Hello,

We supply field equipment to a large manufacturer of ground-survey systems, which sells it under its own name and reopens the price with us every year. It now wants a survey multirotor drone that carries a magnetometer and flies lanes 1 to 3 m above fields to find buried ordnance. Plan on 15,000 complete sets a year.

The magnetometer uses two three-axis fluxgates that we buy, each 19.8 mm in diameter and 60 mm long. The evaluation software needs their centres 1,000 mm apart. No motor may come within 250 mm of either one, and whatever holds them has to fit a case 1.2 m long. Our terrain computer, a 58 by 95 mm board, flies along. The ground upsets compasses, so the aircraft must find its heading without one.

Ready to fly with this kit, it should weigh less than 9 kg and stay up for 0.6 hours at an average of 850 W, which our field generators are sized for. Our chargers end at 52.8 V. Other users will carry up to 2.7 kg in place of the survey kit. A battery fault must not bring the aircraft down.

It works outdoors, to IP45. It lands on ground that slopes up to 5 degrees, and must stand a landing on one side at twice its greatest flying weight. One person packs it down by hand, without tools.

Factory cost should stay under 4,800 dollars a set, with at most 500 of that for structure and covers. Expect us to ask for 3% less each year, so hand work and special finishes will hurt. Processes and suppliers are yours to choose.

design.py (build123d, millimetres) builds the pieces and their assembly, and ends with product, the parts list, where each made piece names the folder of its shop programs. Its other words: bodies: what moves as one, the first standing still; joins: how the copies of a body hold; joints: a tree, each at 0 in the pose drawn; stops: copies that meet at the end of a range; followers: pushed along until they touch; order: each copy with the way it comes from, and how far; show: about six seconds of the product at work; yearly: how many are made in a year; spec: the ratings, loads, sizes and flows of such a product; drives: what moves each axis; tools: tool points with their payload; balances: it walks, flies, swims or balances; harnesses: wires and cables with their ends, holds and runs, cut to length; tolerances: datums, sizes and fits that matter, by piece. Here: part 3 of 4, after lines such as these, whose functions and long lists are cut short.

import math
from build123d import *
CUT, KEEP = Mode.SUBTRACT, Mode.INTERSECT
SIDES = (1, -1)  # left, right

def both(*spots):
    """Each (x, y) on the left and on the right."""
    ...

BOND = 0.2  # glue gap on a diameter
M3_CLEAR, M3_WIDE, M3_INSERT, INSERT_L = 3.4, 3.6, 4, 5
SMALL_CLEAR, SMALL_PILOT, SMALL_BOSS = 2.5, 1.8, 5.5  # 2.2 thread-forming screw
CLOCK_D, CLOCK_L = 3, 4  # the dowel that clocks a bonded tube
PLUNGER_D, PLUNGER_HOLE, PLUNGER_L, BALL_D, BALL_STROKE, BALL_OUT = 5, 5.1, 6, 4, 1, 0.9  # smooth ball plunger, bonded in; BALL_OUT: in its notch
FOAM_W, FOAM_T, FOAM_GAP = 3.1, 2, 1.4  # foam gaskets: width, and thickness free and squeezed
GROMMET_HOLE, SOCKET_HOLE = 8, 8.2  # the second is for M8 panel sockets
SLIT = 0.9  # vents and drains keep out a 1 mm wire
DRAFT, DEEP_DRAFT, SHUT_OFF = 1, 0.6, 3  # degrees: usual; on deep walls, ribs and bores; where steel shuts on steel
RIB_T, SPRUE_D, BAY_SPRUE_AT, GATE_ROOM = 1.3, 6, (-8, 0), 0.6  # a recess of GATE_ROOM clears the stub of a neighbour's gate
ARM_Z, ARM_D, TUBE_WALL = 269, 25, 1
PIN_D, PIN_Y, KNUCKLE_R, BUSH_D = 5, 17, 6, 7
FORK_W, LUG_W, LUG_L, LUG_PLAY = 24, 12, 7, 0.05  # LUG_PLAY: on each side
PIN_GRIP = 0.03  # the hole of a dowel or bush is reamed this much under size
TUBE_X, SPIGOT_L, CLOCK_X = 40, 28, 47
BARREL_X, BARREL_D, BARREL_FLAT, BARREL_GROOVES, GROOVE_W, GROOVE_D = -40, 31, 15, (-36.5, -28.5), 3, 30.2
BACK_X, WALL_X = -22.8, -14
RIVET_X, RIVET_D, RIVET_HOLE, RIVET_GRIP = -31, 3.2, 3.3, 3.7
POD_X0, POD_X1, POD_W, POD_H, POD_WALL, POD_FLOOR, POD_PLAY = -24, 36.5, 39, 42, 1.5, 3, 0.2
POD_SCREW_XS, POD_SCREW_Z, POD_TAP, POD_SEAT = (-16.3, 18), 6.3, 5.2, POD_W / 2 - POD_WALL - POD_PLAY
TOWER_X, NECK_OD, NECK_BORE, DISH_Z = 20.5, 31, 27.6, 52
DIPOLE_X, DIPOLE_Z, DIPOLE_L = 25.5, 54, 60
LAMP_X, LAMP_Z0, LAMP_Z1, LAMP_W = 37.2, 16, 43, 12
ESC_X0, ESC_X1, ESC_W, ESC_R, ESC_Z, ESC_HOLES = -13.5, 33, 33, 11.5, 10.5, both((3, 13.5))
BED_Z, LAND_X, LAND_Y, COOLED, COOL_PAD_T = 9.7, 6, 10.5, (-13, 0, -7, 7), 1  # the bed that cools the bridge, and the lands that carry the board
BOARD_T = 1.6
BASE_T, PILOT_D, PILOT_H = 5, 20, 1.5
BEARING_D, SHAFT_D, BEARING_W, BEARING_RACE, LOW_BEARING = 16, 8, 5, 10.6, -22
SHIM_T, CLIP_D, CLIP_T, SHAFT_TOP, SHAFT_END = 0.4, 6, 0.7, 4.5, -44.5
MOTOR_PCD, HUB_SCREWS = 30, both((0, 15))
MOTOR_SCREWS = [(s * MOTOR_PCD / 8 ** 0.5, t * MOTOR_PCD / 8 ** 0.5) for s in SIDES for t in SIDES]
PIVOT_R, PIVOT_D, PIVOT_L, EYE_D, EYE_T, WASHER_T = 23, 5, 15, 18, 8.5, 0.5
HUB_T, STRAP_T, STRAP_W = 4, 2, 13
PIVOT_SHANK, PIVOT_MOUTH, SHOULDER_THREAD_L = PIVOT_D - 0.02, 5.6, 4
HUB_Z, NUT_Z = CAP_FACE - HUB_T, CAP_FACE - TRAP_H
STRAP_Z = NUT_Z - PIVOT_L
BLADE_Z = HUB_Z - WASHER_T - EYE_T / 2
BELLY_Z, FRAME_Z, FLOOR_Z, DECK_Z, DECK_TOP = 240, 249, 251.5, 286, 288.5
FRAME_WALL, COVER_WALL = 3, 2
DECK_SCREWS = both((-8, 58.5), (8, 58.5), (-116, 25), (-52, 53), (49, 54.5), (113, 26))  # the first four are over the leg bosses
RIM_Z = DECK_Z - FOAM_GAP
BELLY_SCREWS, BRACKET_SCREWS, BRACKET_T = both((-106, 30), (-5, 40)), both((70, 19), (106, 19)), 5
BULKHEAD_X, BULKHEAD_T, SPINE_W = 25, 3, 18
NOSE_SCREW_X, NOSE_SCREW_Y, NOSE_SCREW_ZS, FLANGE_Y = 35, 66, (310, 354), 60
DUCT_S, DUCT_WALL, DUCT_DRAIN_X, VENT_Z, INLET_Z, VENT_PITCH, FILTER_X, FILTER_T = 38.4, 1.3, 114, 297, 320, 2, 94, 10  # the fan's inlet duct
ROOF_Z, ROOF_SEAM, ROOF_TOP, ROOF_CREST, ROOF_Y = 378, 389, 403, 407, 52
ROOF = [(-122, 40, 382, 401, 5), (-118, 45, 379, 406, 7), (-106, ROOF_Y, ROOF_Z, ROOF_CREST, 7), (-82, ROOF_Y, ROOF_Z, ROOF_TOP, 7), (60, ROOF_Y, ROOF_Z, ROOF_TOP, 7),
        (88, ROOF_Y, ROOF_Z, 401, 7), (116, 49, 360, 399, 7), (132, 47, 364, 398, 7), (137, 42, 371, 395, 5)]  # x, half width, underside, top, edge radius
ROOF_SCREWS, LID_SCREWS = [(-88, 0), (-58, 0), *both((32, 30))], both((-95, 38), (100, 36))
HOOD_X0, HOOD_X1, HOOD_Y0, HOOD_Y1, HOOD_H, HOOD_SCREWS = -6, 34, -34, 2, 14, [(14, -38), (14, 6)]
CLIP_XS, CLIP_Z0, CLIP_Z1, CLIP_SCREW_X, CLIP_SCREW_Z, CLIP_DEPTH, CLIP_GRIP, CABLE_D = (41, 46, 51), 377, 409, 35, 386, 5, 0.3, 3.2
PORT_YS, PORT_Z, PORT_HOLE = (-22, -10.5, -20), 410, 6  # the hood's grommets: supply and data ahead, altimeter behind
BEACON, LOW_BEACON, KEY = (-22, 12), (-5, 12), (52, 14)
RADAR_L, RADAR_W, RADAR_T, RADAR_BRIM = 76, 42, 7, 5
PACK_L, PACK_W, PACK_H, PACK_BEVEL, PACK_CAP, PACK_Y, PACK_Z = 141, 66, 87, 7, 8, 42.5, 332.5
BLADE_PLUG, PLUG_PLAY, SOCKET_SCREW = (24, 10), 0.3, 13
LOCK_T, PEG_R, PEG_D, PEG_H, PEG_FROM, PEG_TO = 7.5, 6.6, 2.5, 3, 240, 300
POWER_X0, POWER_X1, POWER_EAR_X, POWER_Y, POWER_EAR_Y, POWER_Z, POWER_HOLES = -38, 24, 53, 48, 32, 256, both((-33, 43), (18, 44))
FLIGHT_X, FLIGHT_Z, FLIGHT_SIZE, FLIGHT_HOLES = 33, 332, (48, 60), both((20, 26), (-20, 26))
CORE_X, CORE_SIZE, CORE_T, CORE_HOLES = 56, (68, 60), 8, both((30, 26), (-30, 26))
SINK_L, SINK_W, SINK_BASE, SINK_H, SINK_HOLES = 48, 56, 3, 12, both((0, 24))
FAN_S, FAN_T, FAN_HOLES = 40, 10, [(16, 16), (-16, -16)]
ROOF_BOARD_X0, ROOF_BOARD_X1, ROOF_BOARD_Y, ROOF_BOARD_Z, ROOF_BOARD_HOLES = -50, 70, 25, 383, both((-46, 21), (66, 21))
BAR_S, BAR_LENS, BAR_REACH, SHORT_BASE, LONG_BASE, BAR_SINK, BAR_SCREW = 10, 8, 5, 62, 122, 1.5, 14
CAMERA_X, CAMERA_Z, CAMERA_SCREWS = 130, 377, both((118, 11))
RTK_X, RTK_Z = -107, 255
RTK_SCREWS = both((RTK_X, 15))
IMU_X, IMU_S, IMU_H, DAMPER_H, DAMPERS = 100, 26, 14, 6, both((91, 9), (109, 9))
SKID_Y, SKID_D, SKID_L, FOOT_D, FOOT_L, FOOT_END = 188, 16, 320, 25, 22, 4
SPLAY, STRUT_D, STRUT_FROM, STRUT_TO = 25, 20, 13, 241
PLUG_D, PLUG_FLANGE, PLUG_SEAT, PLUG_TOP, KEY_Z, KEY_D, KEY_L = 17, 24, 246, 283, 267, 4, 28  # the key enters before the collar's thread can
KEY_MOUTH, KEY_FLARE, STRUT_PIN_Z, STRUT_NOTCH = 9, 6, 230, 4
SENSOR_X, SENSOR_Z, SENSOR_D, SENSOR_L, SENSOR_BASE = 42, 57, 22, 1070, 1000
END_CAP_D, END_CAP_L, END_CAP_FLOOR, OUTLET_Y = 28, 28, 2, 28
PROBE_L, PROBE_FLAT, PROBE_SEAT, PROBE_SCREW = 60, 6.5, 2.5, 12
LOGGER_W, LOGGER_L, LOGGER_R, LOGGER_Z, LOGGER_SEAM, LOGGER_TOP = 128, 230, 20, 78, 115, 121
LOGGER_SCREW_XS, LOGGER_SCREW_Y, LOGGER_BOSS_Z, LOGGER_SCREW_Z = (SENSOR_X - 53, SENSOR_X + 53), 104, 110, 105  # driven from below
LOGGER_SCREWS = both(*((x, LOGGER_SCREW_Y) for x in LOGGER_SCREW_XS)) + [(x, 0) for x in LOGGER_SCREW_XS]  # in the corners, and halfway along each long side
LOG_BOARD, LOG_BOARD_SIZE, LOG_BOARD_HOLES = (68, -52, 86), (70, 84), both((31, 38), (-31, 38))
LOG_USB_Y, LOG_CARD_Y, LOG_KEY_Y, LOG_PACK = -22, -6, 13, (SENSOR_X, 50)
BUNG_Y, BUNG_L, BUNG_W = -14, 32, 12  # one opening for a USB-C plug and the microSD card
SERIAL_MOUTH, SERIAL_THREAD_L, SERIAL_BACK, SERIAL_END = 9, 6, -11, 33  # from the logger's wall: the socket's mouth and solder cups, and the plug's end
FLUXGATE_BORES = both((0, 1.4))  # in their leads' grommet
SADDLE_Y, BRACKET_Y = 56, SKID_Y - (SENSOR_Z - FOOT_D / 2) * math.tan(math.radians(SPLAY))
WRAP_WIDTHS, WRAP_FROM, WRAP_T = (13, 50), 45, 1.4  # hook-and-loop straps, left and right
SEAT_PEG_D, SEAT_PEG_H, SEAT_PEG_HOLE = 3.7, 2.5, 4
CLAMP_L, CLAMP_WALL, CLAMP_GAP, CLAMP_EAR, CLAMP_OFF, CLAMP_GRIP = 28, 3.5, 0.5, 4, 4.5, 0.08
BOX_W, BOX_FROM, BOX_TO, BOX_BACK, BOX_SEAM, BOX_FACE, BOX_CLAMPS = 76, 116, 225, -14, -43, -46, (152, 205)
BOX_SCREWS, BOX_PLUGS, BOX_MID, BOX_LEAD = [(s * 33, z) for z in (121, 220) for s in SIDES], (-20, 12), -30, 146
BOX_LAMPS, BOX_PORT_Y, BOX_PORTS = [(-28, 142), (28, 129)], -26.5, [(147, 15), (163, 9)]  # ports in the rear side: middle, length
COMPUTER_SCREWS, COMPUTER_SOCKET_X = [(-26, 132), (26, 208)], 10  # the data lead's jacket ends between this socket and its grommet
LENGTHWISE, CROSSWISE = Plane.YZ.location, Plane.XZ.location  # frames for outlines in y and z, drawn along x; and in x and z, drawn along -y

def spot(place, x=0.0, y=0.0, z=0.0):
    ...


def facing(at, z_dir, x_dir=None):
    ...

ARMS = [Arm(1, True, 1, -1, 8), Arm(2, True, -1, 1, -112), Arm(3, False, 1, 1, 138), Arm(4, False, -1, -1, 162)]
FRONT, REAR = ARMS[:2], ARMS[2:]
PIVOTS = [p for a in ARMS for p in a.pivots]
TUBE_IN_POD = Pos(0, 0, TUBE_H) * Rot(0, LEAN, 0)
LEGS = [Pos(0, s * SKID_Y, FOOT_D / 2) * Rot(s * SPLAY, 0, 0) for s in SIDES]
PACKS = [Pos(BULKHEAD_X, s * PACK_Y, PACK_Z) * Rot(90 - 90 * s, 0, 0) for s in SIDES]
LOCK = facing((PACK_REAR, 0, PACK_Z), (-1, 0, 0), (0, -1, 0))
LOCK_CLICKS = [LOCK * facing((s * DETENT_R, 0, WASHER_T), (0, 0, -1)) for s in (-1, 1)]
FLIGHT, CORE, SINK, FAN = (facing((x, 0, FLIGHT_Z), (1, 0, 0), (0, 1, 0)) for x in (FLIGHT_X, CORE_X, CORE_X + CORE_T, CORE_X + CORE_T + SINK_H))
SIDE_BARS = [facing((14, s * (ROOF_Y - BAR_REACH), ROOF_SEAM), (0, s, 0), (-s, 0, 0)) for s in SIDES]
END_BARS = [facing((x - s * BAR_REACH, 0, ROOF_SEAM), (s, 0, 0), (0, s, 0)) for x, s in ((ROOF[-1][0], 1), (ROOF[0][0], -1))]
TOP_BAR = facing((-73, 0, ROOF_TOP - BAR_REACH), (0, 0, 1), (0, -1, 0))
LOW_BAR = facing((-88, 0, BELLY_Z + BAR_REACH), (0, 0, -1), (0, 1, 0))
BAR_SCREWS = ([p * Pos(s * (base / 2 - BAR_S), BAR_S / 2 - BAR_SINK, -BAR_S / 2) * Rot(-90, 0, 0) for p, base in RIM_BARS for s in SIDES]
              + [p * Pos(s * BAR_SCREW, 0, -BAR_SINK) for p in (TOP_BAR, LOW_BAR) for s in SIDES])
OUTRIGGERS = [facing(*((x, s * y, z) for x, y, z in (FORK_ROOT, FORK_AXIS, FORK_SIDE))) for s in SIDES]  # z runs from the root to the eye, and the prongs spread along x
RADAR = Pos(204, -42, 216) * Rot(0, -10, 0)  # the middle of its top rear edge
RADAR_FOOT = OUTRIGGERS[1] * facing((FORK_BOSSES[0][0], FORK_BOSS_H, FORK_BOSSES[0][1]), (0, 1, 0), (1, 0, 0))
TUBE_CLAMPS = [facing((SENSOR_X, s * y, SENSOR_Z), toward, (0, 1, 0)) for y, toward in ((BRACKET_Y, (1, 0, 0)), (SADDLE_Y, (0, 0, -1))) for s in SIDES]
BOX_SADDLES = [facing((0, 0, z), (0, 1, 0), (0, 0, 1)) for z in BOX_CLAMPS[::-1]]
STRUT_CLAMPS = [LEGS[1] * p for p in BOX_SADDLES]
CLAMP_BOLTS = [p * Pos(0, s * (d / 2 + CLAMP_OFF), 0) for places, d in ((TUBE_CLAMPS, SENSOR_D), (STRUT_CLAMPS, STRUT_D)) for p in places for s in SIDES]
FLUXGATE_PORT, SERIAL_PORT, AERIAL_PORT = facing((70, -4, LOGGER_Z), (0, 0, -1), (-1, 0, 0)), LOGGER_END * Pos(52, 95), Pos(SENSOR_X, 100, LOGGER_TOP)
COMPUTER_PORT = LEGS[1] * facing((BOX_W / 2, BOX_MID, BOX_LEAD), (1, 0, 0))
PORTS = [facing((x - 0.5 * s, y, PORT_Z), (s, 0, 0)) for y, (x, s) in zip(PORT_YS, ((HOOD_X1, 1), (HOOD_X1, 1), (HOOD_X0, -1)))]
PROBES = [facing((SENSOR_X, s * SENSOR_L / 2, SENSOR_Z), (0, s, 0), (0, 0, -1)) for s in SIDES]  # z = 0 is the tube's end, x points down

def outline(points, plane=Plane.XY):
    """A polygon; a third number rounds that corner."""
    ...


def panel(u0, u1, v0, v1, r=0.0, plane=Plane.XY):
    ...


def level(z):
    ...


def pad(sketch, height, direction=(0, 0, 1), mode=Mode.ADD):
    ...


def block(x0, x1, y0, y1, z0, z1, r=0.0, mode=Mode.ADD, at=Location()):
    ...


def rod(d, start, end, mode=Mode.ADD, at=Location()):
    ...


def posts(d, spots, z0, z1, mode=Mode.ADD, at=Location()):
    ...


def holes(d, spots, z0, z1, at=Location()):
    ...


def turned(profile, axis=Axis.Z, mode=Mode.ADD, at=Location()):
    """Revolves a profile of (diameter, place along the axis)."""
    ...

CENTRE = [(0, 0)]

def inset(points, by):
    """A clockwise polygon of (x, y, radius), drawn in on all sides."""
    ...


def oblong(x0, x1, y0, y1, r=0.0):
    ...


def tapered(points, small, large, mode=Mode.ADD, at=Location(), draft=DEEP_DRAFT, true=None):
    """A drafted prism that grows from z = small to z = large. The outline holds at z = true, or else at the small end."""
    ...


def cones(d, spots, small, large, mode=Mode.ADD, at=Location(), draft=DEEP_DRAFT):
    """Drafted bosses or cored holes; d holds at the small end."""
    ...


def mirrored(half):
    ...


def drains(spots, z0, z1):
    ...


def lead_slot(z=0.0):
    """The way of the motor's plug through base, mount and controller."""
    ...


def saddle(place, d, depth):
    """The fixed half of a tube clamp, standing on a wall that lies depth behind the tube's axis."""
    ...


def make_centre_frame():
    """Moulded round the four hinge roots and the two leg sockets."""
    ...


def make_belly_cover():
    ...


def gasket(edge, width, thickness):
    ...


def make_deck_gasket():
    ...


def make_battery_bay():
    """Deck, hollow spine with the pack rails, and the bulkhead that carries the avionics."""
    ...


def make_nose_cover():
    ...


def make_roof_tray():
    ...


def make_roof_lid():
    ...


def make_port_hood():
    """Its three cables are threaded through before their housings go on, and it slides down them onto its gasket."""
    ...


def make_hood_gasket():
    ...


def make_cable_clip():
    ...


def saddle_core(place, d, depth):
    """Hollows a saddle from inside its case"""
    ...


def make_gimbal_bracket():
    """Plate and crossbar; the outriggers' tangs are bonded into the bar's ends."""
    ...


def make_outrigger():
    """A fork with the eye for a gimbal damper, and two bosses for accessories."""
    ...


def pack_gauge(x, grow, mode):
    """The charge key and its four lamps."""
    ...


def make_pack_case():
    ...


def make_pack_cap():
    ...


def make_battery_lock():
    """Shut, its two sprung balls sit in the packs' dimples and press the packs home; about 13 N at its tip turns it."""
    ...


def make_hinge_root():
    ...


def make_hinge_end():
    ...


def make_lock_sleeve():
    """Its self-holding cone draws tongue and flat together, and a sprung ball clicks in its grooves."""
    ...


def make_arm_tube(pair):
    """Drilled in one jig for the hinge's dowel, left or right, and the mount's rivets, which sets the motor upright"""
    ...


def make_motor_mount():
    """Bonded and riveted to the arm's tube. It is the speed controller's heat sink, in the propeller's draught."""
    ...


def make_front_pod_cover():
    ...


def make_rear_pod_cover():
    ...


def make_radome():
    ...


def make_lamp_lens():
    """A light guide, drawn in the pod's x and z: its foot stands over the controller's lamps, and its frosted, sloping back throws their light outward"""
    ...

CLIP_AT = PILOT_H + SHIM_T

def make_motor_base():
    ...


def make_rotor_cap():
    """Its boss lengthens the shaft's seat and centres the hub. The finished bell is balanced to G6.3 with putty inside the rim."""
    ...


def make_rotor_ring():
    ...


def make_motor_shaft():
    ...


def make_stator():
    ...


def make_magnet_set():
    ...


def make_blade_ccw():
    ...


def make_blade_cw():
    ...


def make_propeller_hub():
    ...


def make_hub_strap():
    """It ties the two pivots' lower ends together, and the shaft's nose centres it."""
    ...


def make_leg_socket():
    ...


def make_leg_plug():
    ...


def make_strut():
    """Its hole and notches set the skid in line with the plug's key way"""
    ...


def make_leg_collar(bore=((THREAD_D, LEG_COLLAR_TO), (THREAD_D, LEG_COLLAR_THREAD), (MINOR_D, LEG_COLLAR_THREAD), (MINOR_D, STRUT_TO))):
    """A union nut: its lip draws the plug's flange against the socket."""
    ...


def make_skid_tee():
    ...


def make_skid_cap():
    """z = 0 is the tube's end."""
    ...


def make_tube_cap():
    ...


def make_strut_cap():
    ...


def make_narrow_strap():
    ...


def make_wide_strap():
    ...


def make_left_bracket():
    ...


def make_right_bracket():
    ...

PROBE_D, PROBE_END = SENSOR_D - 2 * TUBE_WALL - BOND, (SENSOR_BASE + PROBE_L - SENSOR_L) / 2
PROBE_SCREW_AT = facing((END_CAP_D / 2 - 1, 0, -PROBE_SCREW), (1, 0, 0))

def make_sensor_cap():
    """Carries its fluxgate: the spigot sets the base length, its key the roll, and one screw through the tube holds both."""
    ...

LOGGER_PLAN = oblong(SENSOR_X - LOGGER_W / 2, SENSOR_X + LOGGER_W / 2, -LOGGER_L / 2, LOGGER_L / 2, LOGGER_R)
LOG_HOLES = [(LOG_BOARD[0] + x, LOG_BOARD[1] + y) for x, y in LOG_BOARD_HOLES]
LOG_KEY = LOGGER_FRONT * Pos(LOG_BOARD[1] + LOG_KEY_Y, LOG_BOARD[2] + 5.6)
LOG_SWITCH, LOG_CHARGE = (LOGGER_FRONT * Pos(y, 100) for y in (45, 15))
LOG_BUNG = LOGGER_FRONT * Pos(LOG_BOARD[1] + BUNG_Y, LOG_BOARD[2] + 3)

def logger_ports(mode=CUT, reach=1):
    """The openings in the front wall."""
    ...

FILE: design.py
def make_logger_case():
    floor, (x, y), depth = LOGGER_Z + COVER_WALL, LOG_PACK, LOGGER_Z - SENSOR_Z
    cores = [saddle_core(place, SENSOR_D, depth) for place in TUBE_CLAMPS[2:]]
    with BuildPart() as case:
        tapered(LOGGER_PLAN, LOGGER_Z, LOGGER_SEAM - FOAM_GAP, true=LOGGER_SEAM)
        fillet(case.edges().group_by(Axis.Z)[0], 3)
        with BuildPart(mode=CUT) as room:
            tapered(inset(LOGGER_PLAN, COVER_WALL), floor, LOGGER_SEAM, true=LOGGER_SEAM)
            fillet(room.edges().group_by(Axis.Z)[0], 1)
        for place in TUBE_CLAMPS[2:]:
            saddle(place, SENSOR_D, depth)
        add(cores, mode=CUT)
        cones(10.5, LOGGER_SCREWS, LOGGER_BOSS_Z, floor - 0.5)
        for u, v in LOGGER_SCREWS[:4]:  # a web joins each well to its corner
            tapered(oblong(0, 5.6, -2.5, 2.5), LOGGER_BOSS_Z, floor - 0.5, at=Pos(u, v) * Rot(0, 0, math.copysign(45 if u > SENSOR_X else 135, v)))
        for u in LOGGER_SCREW_XS:  # a rib joins each middle well to its wall
            wall = SENSOR_X + math.copysign((LOGGER_W - COVER_WALL) / 2 - 0.5, u - SENSOR_X)
            tapered(oblong(u, wall, -RIB_T / 2, RIB_T / 2), LOGGER_BOSS_Z, floor - 0.5)
        cones(6.8, LOGGER_SCREWS, LOGGER_SCREW_Z, LOGGER_Z, CUT)
        holes(M3_WIDE, LOGGER_SCREWS, LOGGER_SCREW_Z, LOGGER_BOSS_Z)
        cones(SMALL_BOSS, LOG_HOLES, LOG_BOARD[2], floor - 0.5)
        holes(SMALL_PILOT, LOG_HOLES, floor, LOG_BOARD[2])
        with BuildPart():  # battery well
            tapered(oblong(x - 35.5, x + 35.5, y - 29.5, y + 29.5, 3), floor + 8, floor - 0.5)
            tapered(oblong(x - 34.3, x + 34.3, y - 28.3, y + 28.3, 2), floor - 0.5, floor + 8, CUT)
        holes(GROMMET_HOLE, CENTRE, -3, 1, FLUXGATE_PORT)
        holes(SOCKET_HOLE, CENTRE, -3, 1, SERIAL_PORT)
        drains([(SENSOR_X, 0)], LOGGER_Z, floor)  # the case breathes and drains in the tube's lee
        logger_ports()
    return case.part


def make_logger_gasket():
    return gasket(LOGGER_PLAN, FOAM_W, FOAM_T)


def bung_plan(z, by):
    return panel(by - BUNG_L / 2, BUNG_L / 2 - by, by - BUNG_W / 2, BUNG_W / 2 - by, 4 - by, level(z))


def make_logger_bung():
    """Its skirt seals in the wall, and its bead snaps behind it"""
    with BuildPart() as bung:
        pad(bung_plan(0, -2), 1.6)
        block(-BUNG_L / 2 - 8, 0, -4, 4, 0, 1.6, 3)  # pull tab
        loft([bung_plan(z, by) for z, by in ((0, -0.15), (-COVER_WALL, -0.15), (-COVER_WALL - 0.3, -0.5), (-COVER_WALL - 0.8, 0.4))], ruled=True)
        loft([bung_plan(0, 1.5), bung_plan(-COVER_WALL - 0.8, 1.3)], mode=CUT)
    return bung.part


def make_logger_lid():
    ceiling = LOGGER_TOP - COVER_WALL
    with BuildPart() as lid:
        tapered(LOGGER_PLAN, LOGGER_TOP, LOGGER_SEAM, draft=DRAFT, true=LOGGER_SEAM)
        fillet(lid.edges().group_by(Axis.Z)[-1], 4)
        tapered(inset(LOGGER_PLAN, FOAM_W + 0.1), LOGGER_SEAM - 2, LOGGER_SEAM, draft=DRAFT)
        with BuildPart(mode=CUT) as room:
            tapered(inset(LOGGER_PLAN, FOAM_W + 1.4), ceiling, LOGGER_SEAM - 2, draft=DRAFT)
            fillet(room.edges().group_by(Axis.Z)[-1], 1)
        for y in (-70, -25, 20):  # ribs
            tapered(oblong(SENSOR_X - LOGGER_W / 2 + 3.5, SENSOR_X + LOGGER_W / 2 - 3.5, y - RIB_T / 2, y + RIB_T / 2), LOGGER_SEAM, ceiling + 0.5)
        tapered(oblong(SENSOR_X - RIB_T / 2, SENSOR_X + RIB_T / 2, 3.5 - LOGGER_L / 2, 20), LOGGER_SEAM, ceiling + 0.5)
        cones(9, LOGGER_SCREWS, LOGGER_BOSS_Z, ceiling + 0.5)
        holes(M3_INSERT, LOGGER_SCREWS, LOGGER_BOSS_Z, ceiling)
        holes(GROMMET_HOLE, CENTRE, -3, 0, AERIAL_PORT)
    return lid.part


BOX_PLAN = oblong(-BOX_W / 2, BOX_W / 2, BOX_FROM, BOX_TO, 4)


def box_plan(y, by=0.0):
    return outline(inset(BOX_PLAN, by), Plane.XZ.offset(-y))


BOX_WALL = facing((0, 0, 0), (0, -1, 0), (1, 0, 0))  # x and y here are the leg's x and z


def box_ports(x, length, grow, mode):
    for z, long in BOX_PORTS:
        pad(panel(BOX_PORT_Y - 3.5 - grow, BOX_PORT_Y + 3.5 + grow, z - long / 2 - grow, z + long / 2 + grow, 2 + grow, Plane.YZ.offset(x)), length, (1, 0, 0), mode)


def box_vents(mode=CUT, reach=0):
    """Slits in the lower end."""
    with Locations(*[(s * 11.5, (SLIT + 1.5) * k - 36, BOX_FROM - reach) for k in range(6) for s in SIDES]):
        Box(21, SLIT, COVER_WALL + 1 + reach, align=(Align.CENTER, Align.MIN, Align.MIN), mode=mode)


def make_computer_case():
    floor, cores = COVER_WALL - BOX_BACK, [saddle_core(place, STRUT_D, -BOX_BACK) for place in BOX_SADDLES]
    with BuildPart() as case:
        tapered(BOX_PLAN, -BOX_BACK, -BOX_SEAM, at=BOX_WALL, true=-BOX_SEAM)
        fillet(case.edges().group_by(Axis.Y)[-1], 2)
        with BuildPart(mode=CUT):
            tapered(inset(BOX_PLAN, COVER_WALL), floor, -BOX_SEAM, at=BOX_WALL, true=-BOX_MID)
            for x, z in BOX_SCREWS:  # a boss fills each corner
                out_x, out_z = math.copysign(1, x), math.copysign(1, z - BOX_LEAD)
                tapered(oblong(x - 2.5 * out_x, x + 8 * out_x, z - 2.5 * out_z, z + 8 * out_z, 2.4), -BOX_SEAM, floor, CUT, BOX_WALL)
        holes(SMALL_PILOT, BOX_SCREWS, -BOX_SEAM - 8, -BOX_SEAM, BOX_WALL)
        cones(3, BOX_SCREWS, -BOX_SEAM - 10, -BOX_BACK, CUT, BOX_WALL)
        cones(SMALL_BOSS, COMPUTER_SCREWS, 8 - BOX_BACK, floor - 1, at=BOX_WALL)
        holes(SMALL_PILOT, COMPUTER_SCREWS, floor, 8 - BOX_BACK, BOX_WALL)
        for place in BOX_SADDLES:
            saddle(place, STRUT_D, -BOX_BACK)
        add(cores, mode=CUT)
        holes(10, [(x, BOX_MID) for x in BOX_PLUGS], BOX_TO - COVER_WALL - 1, BOX_TO)
        rod(GROMMET_HOLE, (BOX_W / 2 - COVER_WALL - 1, BOX_MID, BOX_LEAD), (BOX_W / 2, BOX_MID, BOX_LEAD), CUT)
        box_ports(-BOX_W / 2, COVER_WALL + 1, -0.5, CUT)
        box_vents()
    return case.part


def make_computer_lid():
    with BuildPart() as lid:
        pad(box_plan(BOX_SEAM), BOX_SEAM - BOX_FACE, (0, -1, 0))
        chamfer(lid.edges().group_by(Axis.Y)[0], 1)
        pad(box_plan(BOX_SEAM, 9), 1, (0, -1, 0), CUT)
        holes(SMALL_CLEAR, BOX_SCREWS, -BOX_SEAM, -BOX_FACE, BOX_WALL)
        holes(4.8, BOX_SCREWS, 1.6 - BOX_SEAM, -BOX_FACE, BOX_WALL)
        holes(3 + BOND, BOX_LAMPS, -BOX_SEAM, -BOX_FACE, BOX_WALL)
    return lid.part


# ---- Bare boards and the heat sink
ESC_OUTLINE = mirrored([(ESC_X0, ESC_W / 2, 1), (ESC_X1, ESC_W / 2, ESC_R)])
POWER_OUTLINE = mirrored([(POWER_X0, POWER_Y, 3), (POWER_EAR_X, POWER_Y, 3), (POWER_EAR_X, POWER_EAR_Y, 3), (POWER_X1, POWER_EAR_Y, 2)])
FLIGHT_OUTLINE = mirrored([(s * FLIGHT_SIZE[0] / 2, FLIGHT_SIZE[1] / 2, 3) for s in (-1, 1)])
ROOF_BOARD_OUTLINE = mirrored([(ROOF_BOARD_X0, ROOF_BOARD_Y, 3), (ROOF_BOARD_X1, ROOF_BOARD_Y, 3)])
LOG_BOARD_OUTLINE = mirrored([(s * LOG_BOARD_SIZE[0] / 2, LOG_BOARD_SIZE[1] / 2, 3) for s in (-1, 1)])


def bare_board(edge, screws):
    with BuildPart() as board:
        pad(outline(edge), BOARD_T)
        holes(SMALL_CLEAR, screws, 0, BOARD_T)
    return board.part


def make_speed_controller():
    blank = bare_board(ESC_OUTLINE, ESC_HOLES)
    with BuildPart() as board:
        add(blank)
        pad(lead_slot(), BOARD_T, mode=CUT)
    return board.part


def make_power_board():
    return bare_board(POWER_OUTLINE, POWER_HOLES)


def make_flight_controller():
    return bare_board(FLIGHT_OUTLINE, FLIGHT_HOLES)


def make_roof_board():
    return bare_board(ROOF_BOARD_OUTLINE, ROOF_BOARD_HOLES)


def make_logger_board():
    return bare_board(LOG_BOARD_OUTLINE, LOG_BOARD_HOLES)


FINS = [(16, 6), (9, 1.4), (4.5, 1.4), (0, 1.4), (-4.5, 1.4), (-9, 1.4), (-16, 6)]  # middle, thickness; the outer two take the fan's screws
SINK_SECTION = ([(-SINK_W / 2, SINK_BASE), (-SINK_W / 2, 0), (SINK_W / 2, 0), (SINK_W / 2, SINK_BASE)]
                + [p for y, t in FINS for p in ((y + t / 2, SINK_BASE), (y + t / 2, SINK_H), (y - t / 2, SINK_H), (y - t / 2, SINK_BASE))])


def make_heat_sink():
    with BuildPart() as sink:
        pad(outline(SINK_SECTION, Plane.YZ.offset(-SINK_L / 2)), SINK_L, (1, 0, 0))
        holes(M3_CLEAR, SINK_HOLES, 0, SINK_BASE)
        holes(3, FAN_HOLES, 0, SINK_H)
    return sink.part


# ---- Bought parts
def make_ring(outside, bore, length):
    with BuildPart() as ring:
        posts(outside, CENTRE, 0, length)
        if bore:
            holes(bore, CENTRE, 0, length)
    return ring.part


def make_round(profile):
    with BuildPart() as part:
        turned(profile)
    return part.part


def make_slab(x0, x1, y0, y1, thickness):
    with BuildPart() as slab:
        block(x0, x1, y0, y1, 0, thickness)
    return slab.part


def make_insert(d, length):
    return make_round([(d, 0), (d + 1, 0), (d + 1, -length), (d, -length)])


def make_dowel(d, length):
    return make_round([(0, 0), (0.8 * d, 0), (d, d / 10), (d, length - d / 10), (0.8 * d, length), (0, length)])


def make_screw(kind, d, length):
    head = {"cap": [(d, 0), (5.5, 0), (5.5, 2.7), (5, 3)], "button": [(d, 0), (5.7, 0), (5.7, 0.25), (5.2, 0.66), (2.8, 1.65)], "sunk": [(d, -1.86), (6.72, 0)],
            "pan": [(d, 0), (1.6 * d + 0.8, 0), (1.6 * d + 0.8, 0.36 * d), (0.8 * d + 0.8, 0.8 * d)],
            "tapping": [(d, 0), (1.9 * d, 0), (1.9 * d, 0.48 * d), (1.25 * d, 0.83 * d)]}[kind]
    tip = [(0.2 * d, -length), (d, 0.8 * d - length)] if kind == "tapping" else [(0.77 * d, -length), (d, 0.12 * d - length)]
    with BuildPart() as screw:
        turned([(0, -length), *tip, *head, (0, head[-1][1])])
        with BuildSketch(level(head[-1][1])):
            if kind in ("pan", "tapping"):
                Rectangle(0.9 * d, 0.22 * d)
                Rectangle(0.22 * d, 0.9 * d)
            else:
                RegularPolygon(1.25 if kind == "cap" else 1, 6, major_radius=False)
        extrude(amount=-0.4 * d, mode=CUT)
    return screw.part


def make_shoulder_screw(length, d=PIVOT_D):
    """z = 0 is the shoulder's end."""
    with BuildPart() as screw:
        turned([(0, -SHOULDER_THREAD_L), (3.2, -SHOULDER_THREAD_L), (4, 0.4 - SHOULDER_THREAD_L), (4, 0), (d, 0), (d, length),
                (9, length), (9, length + 2), (8, length + 2.5), (0, length + 2.5)])
        with BuildSketch(level(length + 2.5)):
            RegularPolygon(1.25, 6, major_radius=False)
        extrude(amount=-2, mode=CUT)
    return screw.part


def make_pivot_nut():
    with BuildPart() as nut:
        with BuildSketch():
            RegularPolygon(3.5, 6, major_radius=False)
        extrude(amount=3.2)
        turned([(4, 0), (6.9, 0), (8.2, 0.45), (8.2, 2.75), (6.9, 3.2), (4, 3.2)], mode=KEEP)
    return nut.part


def make_blind_rivet():
    """As set."""
    return make_round([(2, 1.3), (4.3, 1.1), (6.7, 0.45), (6.7, 0), (RIVET_D, 0), (RIVET_D, -RIVET_GRIP), (4.4, -RIVET_GRIP - 0.1), (4.6, -RIVET_GRIP - 1.3),
                       (3.5, -RIVET_GRIP - RIVET_D), (2, -RIVET_GRIP - RIVET_D)])


def make_plunger_body():
    room = BALL_D + 0.1
    return make_round([(0, -PLUNGER_L), (PLUNGER_D - 0.6, -PLUNGER_L), (PLUNGER_D, 0.3 - PLUNGER_L), (PLUNGER_D, 0), (3.6, 0), (room, -0.4), (room, 0.5 - PLUNGER_L),
                       (0, 0.5 - PLUNGER_L)])


def make_plunger_ball():
    with BuildPart() as ball:
        with Locations((0, 0, BALL_OUT - BALL_D / 2)):
            Sphere(BALL_D / 2)
    return ball.part


def make_grommet(hole, bore, spots=CENTRE):
    with BuildPart() as grommet:
        turned([(0, 1.5), (hole + 3, 1.5), (hole + 3, 0), (hole, 0), (hole, -2), (hole + 3, -2), (hole + 3, -3.5), (0, -3.5)])
        holes(bore, spots, -3.5, 1.5)
    return grommet.part


def make_serial_socket():
    """IEC 61076-2-104 M8, male; z = 0 is the face that seals on the wall"""
    return make_round([(0, SERIAL_BACK), (6.5, SERIAL_BACK), (6.5, -8), (8, -8), (8, 0), (11, 0), (11, 2), (8, 2), (8, SERIAL_MOUTH), (5.6, SERIAL_MOUTH), (5.6, 2), (0, 2)])


def make_serial_plug():
    """Drawn from the same face. Its ring is unscrewed by hand before the magnetometer comes off"""
    nose = SERIAL_MOUTH - SERIAL_THREAD_L
    return make_round([(0, nose), (5.4, nose), (5.4, SERIAL_MOUTH), (8, SERIAL_MOUTH), (8, nose), (10, nose), (10, 13), (9, 13), (9, 23), (5, SERIAL_END), (0, SERIAL_END)])


def make_socket_nut():
    with BuildPart() as nut:
        with BuildSketch():
            RegularPolygon(6.5, 6, major_radius=False)
        extrude(amount=4)
        turned([(8, 0), (13, 0), (15.2, 0.8), (15.2, 3.2), (13, 4), (8, 4)], mode=KEEP)
    return nut.part


def make_shaft_clip():
    with BuildPart() as clip:
        with BuildSketch():
            Circle(CLIP_D)
            Circle(CLIP_D / 2, mode=CUT)
            Rectangle(2 * CLIP_D, 5.2, align=(Align.MIN, Align.CENTER), mode=CUT)
        extrude(amount=CLIP_T)
    return clip.part


def make_sensor_tube():
    with BuildPart() as tube:
        rod(SENSOR_D, (0, -SENSOR_L / 2, 0), (0, SENSOR_L / 2, 0))
        rod(SENSOR_D - 2 * TUBE_WALL, (0, -SENSOR_L / 2, 0), (0, SENSOR_L / 2, 0), CUT)
        holes(8, [(0, OUTLET_Y)], -SENSOR_D, 0)
        holes(SEAT_PEG_HOLE, [(-BRACKET_Y, 0)], -SENSOR_D, 0, LENGTHWISE)
        holes(2.3, both((0, SENSOR_L / 2 - PROBE_SCREW)), -SENSOR_D, 0)
    return tube.part


def make_fluxgate():
    with BuildPart() as probe:
        posts(PROBE_D, CENTRE, PROBE_END - PROBE_L, PROBE_END)
        block(PROBE_FLAT, PROBE_D, -PROBE_D, PROBE_D, PROBE_END - PROBE_SEAT - 0.5, PROBE_END, mode=CUT)
        holes(SMALL_PILOT, CENTRE, -11, 0, PROBE_SCREW_AT)
    return probe.part


def make_cell_stack():
    with BuildPart() as cells:
        pad(panel(-25.4, 29.5, -37, 37, 4, Plane.YZ.offset(-2.1)), 130, (-1, 0, 0))
        block(-3, 11, -BLADE_PLUG[0] / 2, BLADE_PLUG[0] / 2, -BLADE_PLUG[1] / 2, BLADE_PLUG[1] / 2)
        chamfer(cells.edges().group_by(Axis.X)[-1], 1)
        pack_gauge(0.5 - PACK_L, 0, Mode.ADD)
    return cells.part


def make_pack_socket():
    w, h = (size / 2 + PLUG_PLAY for size in BLADE_PLUG)
    with BuildPart() as socket:
        block(BULKHEAD_T, 21, -14.5, 14.5, -8, 8)
        pad(panel(-4.5, 4.5, -17.5, 17.5, 4, Plane.YZ.offset(9)), 3, (1, 0, 0))
        loft([panel(-w - by, w + by, -h - by, h + by, plane=Plane.YZ.offset(x)) for x, by in ((BULKHEAD_T, 1), (BULKHEAD_T + 1.5, 0), (12, 0))], ruled=True, mode=CUT)
        for s in SIDES:
            rod(3.2, (8, 0, s * SOCKET_SCREW), (13, 0, s * SOCKET_SCREW), CUT)
    return socket.part


def make_vision_bar(base):
    """Two cameras and a ranger, looking along +z."""
    with BuildPart() as bar:
        block(-base / 2 - 5, base / 2 + 5, -BAR_S / 2, BAR_S / 2, -BAR_S, 0, 3)
        posts(BAR_LENS, [(s * base / 2, 0) for s in SIDES], 0, BAR_REACH)
        block(-8, 8, -3, 3, 0, BAR_REACH, 2)
        for s in SIDES:
            for screw in (Pos(s * BAR_SCREW, 0, 0), Pos(s * (base / 2 - BAR_S), BAR_S / 2, -BAR_S / 2) * Rot(-90, 0, 0)):
                holes(SMALL_CLEAR, CENTRE, -BAR_S, 0, screw)
                holes(5, CENTRE, -BAR_SINK, 0, screw)
    return bar.part


def make_pilot_camera():
    with BuildPart() as camera:
        block(CAMERA_X - 16, CAMERA_X, -7, 7, CAMERA_Z - 6, CAMERA_Z + 6, 1)
        block(CAMERA_X - 15, CAMERA_X - 9, -14, 14, CAMERA_Z - 6, CAMERA_Z - 6 + BOARD_T, 2)
        rod(BAR_LENS, (CAMERA_X, 0, CAMERA_Z), (ROOF[-1][0], 0, CAMERA_Z))
        holes(SMALL_CLEAR, CAMERA_SCREWS, CAMERA_Z - 6, CAMERA_Z)
    return camera.part


def make_processor():
    with BuildPart() as module:
        block(-CORE_SIZE[0] / 2, CORE_SIZE[0] / 2, -CORE_SIZE[1] / 2, CORE_SIZE[1] / 2, 0, 2, 3)
        block(-25, 25, -CORE_SIZE[1] / 2, CORE_SIZE[1] / 2, 0, CORE_T, 2)
        holes(3.2, CORE_HOLES, 0, 2)
        holes(3, SINK_HOLES, 2, CORE_T)
    return module.part


def make_rtk_receiver():
    with BuildPart() as module:
        block(RTK_X - 11, RTK_X + 11, -19, 19, RTK_Z, RTK_Z + 2, 2)
        block(RTK_X - 10, RTK_X + 11, -11, 11, RTK_Z, RTK_Z + 8, 1)
        holes(SMALL_CLEAR, RTK_SCREWS, RTK_Z, RTK_Z + 2)
    return module.part


def make_case(length, width, height, r):
    with BuildPart() as case:
        block(-length / 2, length / 2, -width / 2, width / 2, 0, height, r)
        fillet(case.edges().group_by(Axis.Z)[-1], r / 2)
    return case.part


def make_fan_frame():
    with BuildPart() as frame:
        block(-FAN_S / 2, FAN_S / 2, -FAN_S / 2, FAN_S / 2, 0, FAN_T, 3.4)
        holes(37.4, CENTRE, 0, FAN_T)
        posts(21, CENTRE, 0, 2)
        for turn in (30, 150, 270):
            block(9, 19.5, -1.9, 1.9, 0, 2, at=Rot(0, 0, turn))
        holes(3.5, both(*FAN_HOLES), 0, FAN_T)
    return frame.part


def make_fan_rotor():
    with BuildPart() as rotor:
        posts(21, CENTRE, 2.1, FAN_T - 0.5)
        for k in range(7):
            block(9, 17.6, -4.5, 4.5, -0.4, 0.4, at=Rot(0, 0, k * 360 / 7) * Pos(0, 0, 6) * Rot(38, 0, 0))
    return rotor.part


def make_computer():
    with BuildPart() as module:
        block(-29, 29, BOX_FROM + 11, BOX_TO - 3, 8 - BOX_BACK, 8 + BOARD_T - BOX_BACK, 2, at=BOX_WALL)
        block(-20, COMPUTER_SOCKET_X, BOX_FROM + 22, BOX_TO - 30, 9 - BOX_BACK, 20 - BOX_BACK, 2, at=BOX_WALL)
        block(-27, 19, BOX_TO - 16, BOX_TO - 3, 9 - BOX_BACK, 23 - BOX_BACK, 1, at=BOX_WALL)
        box_ports(COVER_WALL + 0.2 - BOX_W / 2, 12, 0, Mode.ADD)
        box_ports(COVER_WALL - BOX_W / 2, 8, -1.2, CUT)
        holes(SMALL_CLEAR, COMPUTER_SCREWS, 8 - BOX_BACK, 10 - BOX_BACK, BOX_WALL)
        holes(7, [(x, BOX_MID) for x in BOX_PLUGS], BOX_TO - 11, BOX_TO)
    return module.part


def make_rocker_switch():
    with BuildPart() as switch:
        block(-6.7, 6.7, -4.3, 4.3, -11, 0)
        block(-7.5, 7.5, -5.2, 5.2, 0, 1.5, 1)
        pad(outline([(-5, 1), (5, 1), (5, 4.5), (0, 2.8), (-5, 2.2)], Plane.XZ.offset(3.2)), 6.4, (0, 1, 0))
        pad(outline([(-7.3, -2), (7.3, -2), (6.6, -7), (-6.6, -7)], Plane.XZ.offset(2)), 4, (0, 1, 0))
    return switch.part


def make_radar_altimeter():
    """A flat patch array that looks down, on a stalk with a foot."""
    heel = spot(RADAR_FOOT, 7, 0, 1.5)
    with BuildPart() as radar:
        block(0, RADAR_L + RADAR_BRIM, -RADAR_W / 2, RADAR_W / 2, -1.5, 0, 1, at=RADAR)
        pad(outline([(0, -1), (RADAR_L, -1), (RADAR_L, -RADAR_T - 1), (0, -RADAR_T / 2 - 1)], Plane(RADAR * CROSSWISE * Pos(0, 0, RADAR_W / 2 - 1))), RADAR_W - 2, (0, 1, 0))
        block(-3.2, 10, -3.2, 3.2, 0, 3, 3, at=RADAR_FOOT)
        rod(3.6, heel, spot(RADAR, 5, 5 - RADAR_W / 2, -2.4))
        holes(3.2, CENTRE, 0, 3, RADAR_FOOT)
    return radar.part


ALONG_X, FLIP = Rot(0, 90, 0), Rot(180, 0, 0)

if __name__ == "__main__":
    small, small_long, bar_screw, large, large_long = (make_screw("tapping", d, l) for d, l in ((2.2, 6.5), (2.2, 9.5), (2.2, 13), (2.9, 9.5), (2.9, 19)))
    button, fan_screw, pod_screw = make_screw("button", 3, 8), make_screw("button", 3, 16), make_screw("pan", 2, 6)
    sunk, hub_screw, lid_screw, clamp_screw = make_screw("sunk", 3, 8), make_screw("cap", 3, 8), make_screw("pan", 3, 10), make_screw("pan", 3, 12)
    insert, shoulder, wave, washer = make_insert(3, INSERT_L), make_shoulder_screw(PIVOT_L, PIVOT_SHANK), make_ring(10, 5.3, WASHER_T), make_ring(16, 5.2, WASHER_T)
    thumb = make_round([(0, -12), (3, -12), (3, 0), (6, 0), (6, 9), (17, 9), (18, 10), (18, 14), (16, 15), (0, 15)])
    release = make_round([(0, -10), (3, -10), (3, 0), (6, 0), (6, 6), (8, 6), (9, 6.5), (9, 9.5), (8, 10), (0, 10)])

    root, end, sleeve, hinge_pin = make_hinge_root(), make_hinge_end(), make_lock_sleeve(), make_ring(PIN_D + PIN_GRIP, PIN_D / 2, FORK_W)
    hinge_bush, blade_bush, clock_pin = make_ring(BUSH_D, PIN_D, LUG_W), make_ring(BUSH_D, PIVOT_SHANK + 0.05, EYE_T - 0.5), make_dowel(CLOCK_D, CLOCK_L)
    plunger, ball, rivet, front_tube, rear_tube = make_plunger_body(), make_plunger_ball(), make_blind_rivet(), make_arm_tube(FRONT), make_arm_tube(REAR)
    cool_pad, beacon = make_slab(*COOLED, COOL_PAD_T), make_round([(0, -12), (6, -12), (10, -2), (10, 0), (16, 0), (15, 4), (10, 7), (0, 8)])
    mount, front_cover, rear_cover, radome, lens, esc = make_motor_mount(), make_front_pod_cover(), make_rear_pod_cover(), make_radome(), make_lamp_lens(), make_speed_controller()
    dipole, helix = make_case(1.6, 10, DIPOLE_L, 0.4), make_round([(0, 0), (46.6, 0), (46.6, 2), (34, 2), (34, 33), (0, 33)])
    base, stator, cap, ring, magnets, shaft, clip = make_motor_base(), make_stator(), make_rotor_cap(), make_rotor_ring(), make_magnet_set(), make_motor_shaft(), make_shaft_clip()
    outer, inner, shim = make_ring(BEARING_D, BEARING_RACE + 0.4, BEARING_W), make_ring(BEARING_RACE, SHAFT_D, BEARING_W), make_ring(10.5, 8.1, SHIM_T)
    hub, strap, ccw, cw, pivot_nut = make_propeller_hub(), make_hub_strap(), make_blade_ccw(), make_blade_cw(), make_pivot_nut()
    socket, plug, collar, tee, foot, key_pin = make_leg_socket(), make_leg_plug(), make_leg_collar(), make_skid_tee(), make_skid_cap(), make_dowel(KEY_D, KEY_L)
    outrigger, strut, skid = make_outrigger(), make_strut(), make_ring(SKID_D, SKID_D - 2 * TUBE_WALL, SKID_L)
    case, pack_cap, cells, pack_socket = make_pack_case(), make_pack_cap(), make_cell_stack(), make_pack_socket()
    long_bar, short_bar, damper = make_vision_bar(LONG_BASE), make_vision_bar(SHORT_BASE), make_ring(7, 3, DAMPER_H)
    tube_cap, strut_cap, sensor_cap, fluxgate = make_tube_cap(), make_strut_cap(), make_sensor_cap(), make_fluxgate()
    pod_grommet, port_grommet, box_lamp = make_grommet(GROMMET_HOLE, 4.4), make_grommet(PORT_HOLE, 3), make_round([(0, -11), (3, -11), (3, 0), (4.6, 0), (3.6, 1), (0, 1.3)])
    socket_nut = make_socket_nut()
    cable_plug = make_round([(0, -10), (7, -10), (7, -3), (9.5, -3), (9.5, 16), (8, 18), (5, 30), (0, 30)])
    assembly = Compound(children=[
        Location() * make_centre_frame(),  # Centre frame-1
        Location() * make_belly_cover(),  # Belly cover-1
        Pos(0, 0, RIM_Z) * make_deck_gasket(),  # Deck gasket-1
        Location() * make_battery_bay(),  # Battery bay-1
        Location() * make_nose_cover(),  # Nose cover-1
        facing((FILTER_X, 0, FLIGHT_Z), (1, 0, 0), (0, 1, 0)) * make_slab(-19.5, 19.5, -19.5, 19.5, FILTER_T),  # Air filter-1
        Location() * make_roof_tray(),  # Roof tray-1
        Location() * make_roof_lid(),  # Roof lid-1
        Location() * make_port_hood(),  # Port hood-1
        Pos(0, 0, ROOF_TOP) * make_hood_gasket(),  # Hood gasket-1
        *[p * port_grommet for p in PORTS],  # Hood grommet
        Location() * make_cable_clip(),  # Cable clip-1
        Location() * make_gimbal_bracket(),  # Gimbal bracket-1
        *[p * outrigger for p in OUTRIGGERS],  # Outrigger
        Location() * make_radar_altimeter(),  # Radar altimeter-1
        RADAR_FOOT * Pos(0, 0, 3) * large,  # Altimeter screw-1
        *[Pos(x, y, BELLY_Z + 2.5) * FLIP * large for x, y in BELLY_SCREWS],  # Belly screw
        *[Pos(x, y, BELLY_Z - BRACKET_T) * FLIP * large_long for x, y in BRACKET_SCREWS],  # Bracket screw
        *[Pos(x, y, DECK_Z) * insert for x, y in DECK_SCREWS],  # Deck insert
        *[Pos(x, y, DECK_TOP) * sunk for x, y in DECK_SCREWS],  # Deck screw
        *[Pos(x, y, ROOF_Z) * insert for x, y in ROOF_SCREWS],  # Roof insert
        *[Pos(x, y, ROOF_Z + COVER_WALL) * button for x, y in ROOF_SCREWS],  # Roof screw
        *[Pos(x, y, ROOF_SEAM) * insert for x, y in LID_SCREWS],  # Lid insert
        *[Pos(x, y, ROOF_SEAM + 3) * button for x, y in LID_SCREWS],  # Lid screw
        *[facing((NOSE_SCREW_X, s * NOSE_SCREW_Y, z), (0, s, 0)) * small_long for s in SIDES for z in NOSE_SCREW_ZS],  # Nose screw
        *[Pos(x, y, ROOF_TOP + 2) * small for x, y in HOOD_SCREWS],  # Hood screw
        facing((CLIP_SCREW_X, -ROOF_Y - CLIP_DEPTH, CLIP_SCREW_Z), (0, -1, 0)) * small_long,  # Clip screw-1
        *[p * beacon for p in (Pos(*BEACON, ROOF_TOP), Pos(*LOW_BEACON, BELLY_Z) * FLIP)],  # Beacon lens
        Pos(*KEY, ROOF_TOP) * make_round([(0, -12.9), (4, -12.9), (4, -2), (10, -2), (10, 0), (14, 0), (12, 1.5), (0, 1.5)]),  # Power key-1
        *[p * case for p in PACKS],  # Pack case
        *[p * pack_cap for p in PACKS],  # Pack cap
        *[p * cells for p in PACKS],  # Cell stack
        *[p * pack_socket for p in PACKS],  # Pack socket
        *[p * Pos(12, 0, s * SOCKET_SCREW) * ALONG_X * large for p in PACKS for s in SIDES],  # Socket screw
        LOCK * Pos(0, 0, WASHER_T) * make_battery_lock(),  # Battery lock-1
        LOCK * make_insert(4, 6),  # Lock insert-1
        LOCK * make_shoulder_screw(LOCK_T + WASHER_T),  # Lock screw-1
        LOCK * wave,  # Lock washer-1
        *[p * plunger for p in (*(a.click for a in ARMS), *LOCK_CLICKS)],  # Plunger body
        *[p * ball for p in (*(a.click for a in ARMS), *LOCK_CLICKS)],  # Plunger ball
        LOCK * Pos(0, PEG_R + 0.3, WASHER_T) * make_ring(3, 0, 2),  # Lock magnet-1
        LOCK * Pos(0, 9.5, -2.5) * FLIP * make_case(4, 6, 3, 1),  # Lock switch-1
        Pos(0, 0, POWER_Z) * make_power_board(),  # Power board-1
        *[Pos(x, y, POWER_Z + BOARD_T) * small for x, y in POWER_HOLES],  # Power board screw
        FLIGHT * make_flight_controller(),  # Flight controller-1
        *[FLIGHT * Pos(x, y, BOARD_T) * small for x, y in FLIGHT_HOLES],  # Flight board screw
        Pos(0, 0, ROOF_BOARD_Z) * make_roof_board(),  # Roof board-1
        *[Pos(x, y, ROOF_BOARD_Z + BOARD_T) * small for x, y in ROOF_BOARD_HOLES],  # Roof board screw
        CORE * make_processor(),  # Processor-1
        *[CORE * Pos(x, y, 2) * large for x, y in CORE_HOLES],  # Processor screw
        SINK * make_heat_sink(),  # Heat sink-1
        *[SINK * Pos(x, y, SINK_BASE) * button for x, y in SINK_HOLES],  # Sink screw
        FAN * make_fan_frame(),  # Fan frame-1
        FAN * make_fan_rotor(),  # Fan rotor-1
        *[FAN * Pos(x, y, FAN_T) * fan_screw for x, y in FAN_HOLES],  # Fan screw
        Location() * make_rtk_receiver(),  # RTK receiver-1
        *[Pos(x, y, RTK_Z + 2) * small for x, y in RTK_SCREWS],  # Receiver screw
        Pos(IMU_X, 0, FLOOR_Z + DAMPER_H) * make_case(IMU_S, IMU_S, IMU_H, 3),  # Inertial module-1
        *[Pos(x, y, FLOOR_Z) * damper for x, y in DAMPERS],  # Damper
        *[p * long_bar for p in SIDE_BARS],  # Side vision bar
        *[p * short_bar for p in (*END_BARS, TOP_BAR, LOW_BAR)],  # Vision bar
        *[p * bar_screw for p in BAR_SCREWS],  # Bar screw
        Location() * make_pilot_camera(),  # Pilot camera-1
        *[Pos(x, y, CAMERA_Z - 6 + BOARD_T) * small for x, y in CAMERA_SCREWS],  # Camera screw
        *[a.hinge * root for a in ARMS],  # Hinge root
        *[a.hinge * end for a in ARMS],  # Hinge end
        *[a.hinge * Pos(0, PIN_Y, -FORK_W / 2) * hinge_pin for a in ARMS],  # Hinge pin
        *[a.hinge * Pos(0, PIN_Y, -LUG_W / 2) * hinge_bush for a in ARMS],  # Hinge bush
        *[a.hinge * sleeve for a in ARMS],  # Lock sleeve
        *[a.axis * front_tube for a in FRONT],  # Front arm tube
        *[a.axis * rear_tube for a in REAR],  # Rear arm tube
        *[a.hinge * facing((CLOCK_X, ARM_D / 2 - 0.1, 0), (0, -1, 0)) * clock_pin for a in ARMS],  # Arm dowel
        *[a.pod * mount for a in ARMS],  # Motor mount
        *[a.pod * TUBE_IN_POD * facing((RIVET_X, s * BARREL_FLAT, 0), (0, s, 0)) * rivet for a in ARMS for s in SIDES],  # Mount rivet
        *[a.pod * Pos(0, 0, BED_Z) * cool_pad for a in ARMS],  # Thermal pad
        *[a.pod * TUBE_IN_POD * facing((WALL_X, 0, 0), (1, 0, 0)) * pod_grommet for a in ARMS],  # Pod grommet
        *[a.pod * front_cover for a in FRONT],  # Front pod cover
        *[a.pod * rear_cover for a in REAR],  # Rear pod cover
        *[a.pod * facing((x, s * POD_W / 2, POD_SCREW_Z), (0, s, 0)) * pod_screw for a in ARMS for x in POD_SCREW_XS for s in SIDES],  # Pod screw
        *[a.pod * Pos(DIPOLE_X, 0, DIPOLE_Z) * dipole for a in FRONT],  # Radio aerial
        *[a.pod * Pos(TOWER_X, 0, DISH_Z + 1) * helix for a in REAR],  # RTK aerial
        *[a.pod * Pos(TOWER_X, 0, DISH_Z) * radome for a in REAR],  # Radome
        *[a.pod * facing((0, LAMP_W / 2, 0), (0, -1, 0), (1, 0, 0)) * lens for a in ARMS],  # Lamp lens
        *[a.pod * Pos(0, 0, ESC_Z) * esc for a in ARMS],  # Speed controller
        *[a.pod * Pos(x, y, ESC_Z + BOARD_T) * pod_screw for a in ARMS for x, y in ESC_HOLES],  # Controller screw
        *[a.pod * base for a in ARMS],  # Motor base
        *[a.pod * Pos(x, y, POD_FLOOR) * button for a in ARMS for x, y in MOTOR_SCREWS],  # Motor screw
        *[a.pod * stator for a in ARMS],  # Stator
        *[a.pod * Pos(0, 0, z) * outer for a in ARMS for z in (PILOT_H - BEARING_W, LOW_BEARING)],  # Bearing outer ring
        *[a.pod * Pos(0, 0, z) * inner for a in ARMS for z in (PILOT_H - BEARING_W, LOW_BEARING)],  # Bearing inner ring
        *[a.rotor * shaft for a in ARMS],  # Motor shaft
        *[a.rotor * Pos(0, 0, PILOT_H) * shim for a in ARMS],  # Preload washer
        *[a.rotor * Pos(0, 0, CLIP_AT) * clip for a in ARMS],  # Shaft clip
        *[a.rotor * cap for a in ARMS],  # Rotor cap
        *[a.rotor * ring for a in ARMS],  # Rotor ring
        *[a.rotor * magnets for a in ARMS],  # Rotor magnets
        *[a.rotor * Pos(0, 0, HUB_Z) * hub for a in ARMS],  # Propeller hub
        *[a.rotor * Pos(x, y, HUB_Z) * FLIP * hub_screw for a in ARMS for x, y in HUB_SCREWS],  # Hub screw
        *[a.rotor * Pos(0, 0, STRAP_Z) * strap for a in ARMS],  # Hub strap
        *[p * Pos(0, 0, BLADE_Z) * ccw for a in ARMS if a.spin > 0 for p in a.pivots],  # Blade CCW
        *[p * Pos(0, 0, BLADE_Z) * cw for a in ARMS if a.spin < 0 for p in a.pivots],  # Blade CW
        *[p * Pos(0, 0, BLADE_Z + 0.25 - EYE_T / 2) * blade_bush for p in PIVOTS],  # Blade bush
        *[p * Pos(0, 0, z) * washer for p in PIVOTS for z in (HUB_Z - WASHER_T, BLADE_Z - EYE_T / 2 - WASHER_T)],  # Blade washer
        *[p * Pos(0, 0, STRAP_Z + STRAP_T) * wave for p in PIVOTS],  # Wave washer
        *[p * Pos(0, 0, NUT_Z) * FLIP * shoulder for p in PIVOTS],  # Pivot screw
        *[p * Pos(0, 0, NUT_Z) * pivot_nut for p in PIVOTS],  # Pivot nut
        *[p * socket for p in LEGS],  # Leg socket
        *[p * Pos(-KEY_L / 2, 0, KEY_Z) * ALONG_X * key_pin for p in LEGS],  # Leg pin
        *[p * plug for p in LEGS],  # Leg plug
        *[p * collar for p in LEGS],  # Leg collar
        *[p * strut for p in LEGS],  # Strut
        *[p * facing((STRUT_D / 2 - 0.1, 0, STRUT_PIN_Z), (-1, 0, 0)) * clock_pin for p in LEGS],  # Strut dowel
        *[p * tee for p in LEGS],  # Skid tee
        *[p * Pos(-SKID_L / 2, 0, 0) * ALONG_X * skid for p in LEGS],  # Skid
        *[p * facing((s * SKID_L / 2, 0, 0), (s, 0, 0)) * foot for p in LEGS for s in SIDES],  # Skid cap
        LEGS[0] * make_left_bracket(),  # Left bracket-1
        LEGS[1] * make_right_bracket(),  # Right bracket-1
        LEGS[0] * Pos(0, 0, 2 * WRAP_FROM + WRAP_WIDTHS[0]) * FLIP * make_narrow_strap(),  # Narrow strap-1
        LEGS[1] * make_wide_strap(),  # Wide strap-1
        *[p * tube_cap for p in TUBE_CLAMPS],  # Tube cap
        *[p * strut_cap for p in STRUT_CLAMPS],  # Strut cap
        *[p * Pos(0, 0, -CLAMP_GAP) * insert for p in CLAMP_BOLTS],  # Clamp insert
        *[p * Pos(0, 0, CLAMP_GAP + CLAMP_EAR) * release for p in CLAMP_BOLTS[:4]],  # Release screw
        *[p * Pos(0, 0, CLAMP_GAP + CLAMP_EAR) * clamp_screw for p in CLAMP_BOLTS[4:-2]],  # Clamp screw
        *[p * Pos(0, 0, CLAMP_GAP + CLAMP_EAR) * thumb for p in CLAMP_BOLTS[-2:]],  # Thumb screw
        Pos(SENSOR_X, 0, SENSOR_Z) * make_sensor_tube(),  # Sensor tube-1
        *[p * fluxgate for p in PROBES],  # Fluxgate
        *[p * sensor_cap for p in PROBES],  # Sensor cap
        *[p * PROBE_SCREW_AT * small_long for p in PROBES],  # Probe screw
        Location() * make_logger_case(),  # Logger case-1
        Location() * make_logger_lid(),  # Logger lid-1
        Pos(0, 0, LOGGER_SEAM - FOAM_GAP) * make_logger_gasket(),  # Logger gasket-1
        *[Pos(x, y, LOGGER_BOSS_Z) * FLIP * insert for x, y in LOGGER_SCREWS],  # Logger insert
        *[Pos(x, y, LOGGER_SCREW_Z) * FLIP * lid_screw for x, y in LOGGER_SCREWS],  # Logger screw
        LOG_BUNG * make_logger_bung(),  # Logger bung-1
        LOG_CHARGE * make_round([(0, -13), (6.5, -13), (6.5, -8), (8, -8), (8, 0), (10, 0), (10, 2), (5.7, 2), (5.7, -7), (2, -7), (2, 1), (0, 1)]),  # Charge socket-1
        SERIAL_PORT * make_serial_socket(),  # Serial socket-1
        SERIAL_PORT * make_serial_plug(),  # Serial plug-1
        *[p * Pos(0, 0, -COVER_WALL) * FLIP * socket_nut for p in (LOG_CHARGE, SERIAL_PORT)],  # Socket nut
        Pos(*LOG_BOARD) * make_logger_board(),  # Logger board-1
        *[Pos(x, y, LOG_BOARD[2] + BOARD_T) * small for x, y in LOG_HOLES],  # Logger board screw
        Pos(*LOG_PACK, LOGGER_Z + COVER_WALL) * make_case(68, 56, 19, 6),  # Logger battery-1
        Pos(*LOG_PACK, LOGGER_TOP - COVER_WALL) * FLIP * make_case(50, 40, 22, 4),  # Battery pad-1
        LOG_KEY * make_round([(0, -2.6), (4, -2.6), (4, -2), (10, -2), (10, 0), (14, 0), (12, 1.5), (0, 1.5)]),  # Record key-1
        LOG_SWITCH * make_rocker_switch(),  # Logger switch-1
        Pos(SENSOR_X, -72, LOGGER_TOP) * make_case(28, 28, 7, 4),  # Logger aerial-1
        FLUXGATE_PORT * make_grommet(GROMMET_HOLE, 1.8, FLUXGATE_BORES),  # Fluxgate grommet-1
        AERIAL_PORT * make_grommet(GROMMET_HOLE, 1),  # Aerial grommet-1
        COMPUTER_PORT * make_grommet(GROMMET_HOLE, 3),  # Grommet-1
        LEGS[1] * make_computer_case(),  # Computer case-1
        LEGS[1] * make_computer_lid(),  # Computer lid-1
        *[LEGS[1] * BOX_WALL * Pos(x, z, -BOX_FACE) * box_lamp for x, z in BOX_LAMPS],  # Status lens
        LEGS[1] * make_computer(),  # Terrain computer-1
        *[LEGS[1] * BOX_WALL * Pos(x, z, 8 + BOARD_T - BOX_BACK) * small for x, z in COMPUTER_SCREWS],  # Computer screw
        *[LEGS[1] * BOX_WALL * Pos(x, z, 1.6 - BOX_SEAM) * small for x, z in BOX_SCREWS],  # Case screw
        *[LEGS[1] * Pos(x, BOX_MID, BOX_TO) * cable_plug for x in BOX_PLUGS],  # Cable plug
    ])


# ---- The product's lists
def copies(name, *numbers):
    return [f"{name}-{n}" for n in numbers]


def run_of(name, count, group=1):
    """The group-th set of count copies."""
    return copies(name, *range(count * (group - 1) + 1, count * group + 1))


def thread(male, d, pitch, start, end):
    return {"male": male, "d": d, "pitch": pitch, "from": list(start), "to": list(end)}


def tapped(d, pitch, spots, z0, z1):
    return [thread(False, d, pitch, (x, y, z0), (x, y, z1)) for x, y in spots]


def unit(name, material, finish, grams, **more):
    return {"bought": name, "material": material, "finish": finish, "grams": grams, **more}


def put(names, source, travel=40):
    return {"put": [names] if isinstance(names, str) else names, "from": list(source), "travel": travel}


def group(name, first, *steps):
    return {"group": name, "steps": [{"put": [first]}, *steps]}


def joined(names, to, how):
    return [[n, to, how] for n in names]


UP, DOWN, AHEAD, BEHIND, LEFT, RIGHT = (0, 0, 1), (0, 0, -1), (1, 0, 0), (-1, 0, 0), (0, 1, 0), (0, -1, 0)
BLACK, GRAPHITE, YELLOW, PALE, CARBON, PAINTED = "#1d1e23 plastic", "#2f3138 plastic", "#c6d92e plastic", "#c2c3c2 plastic", "#1b1c20 plastic", "#1d1e23 paint"
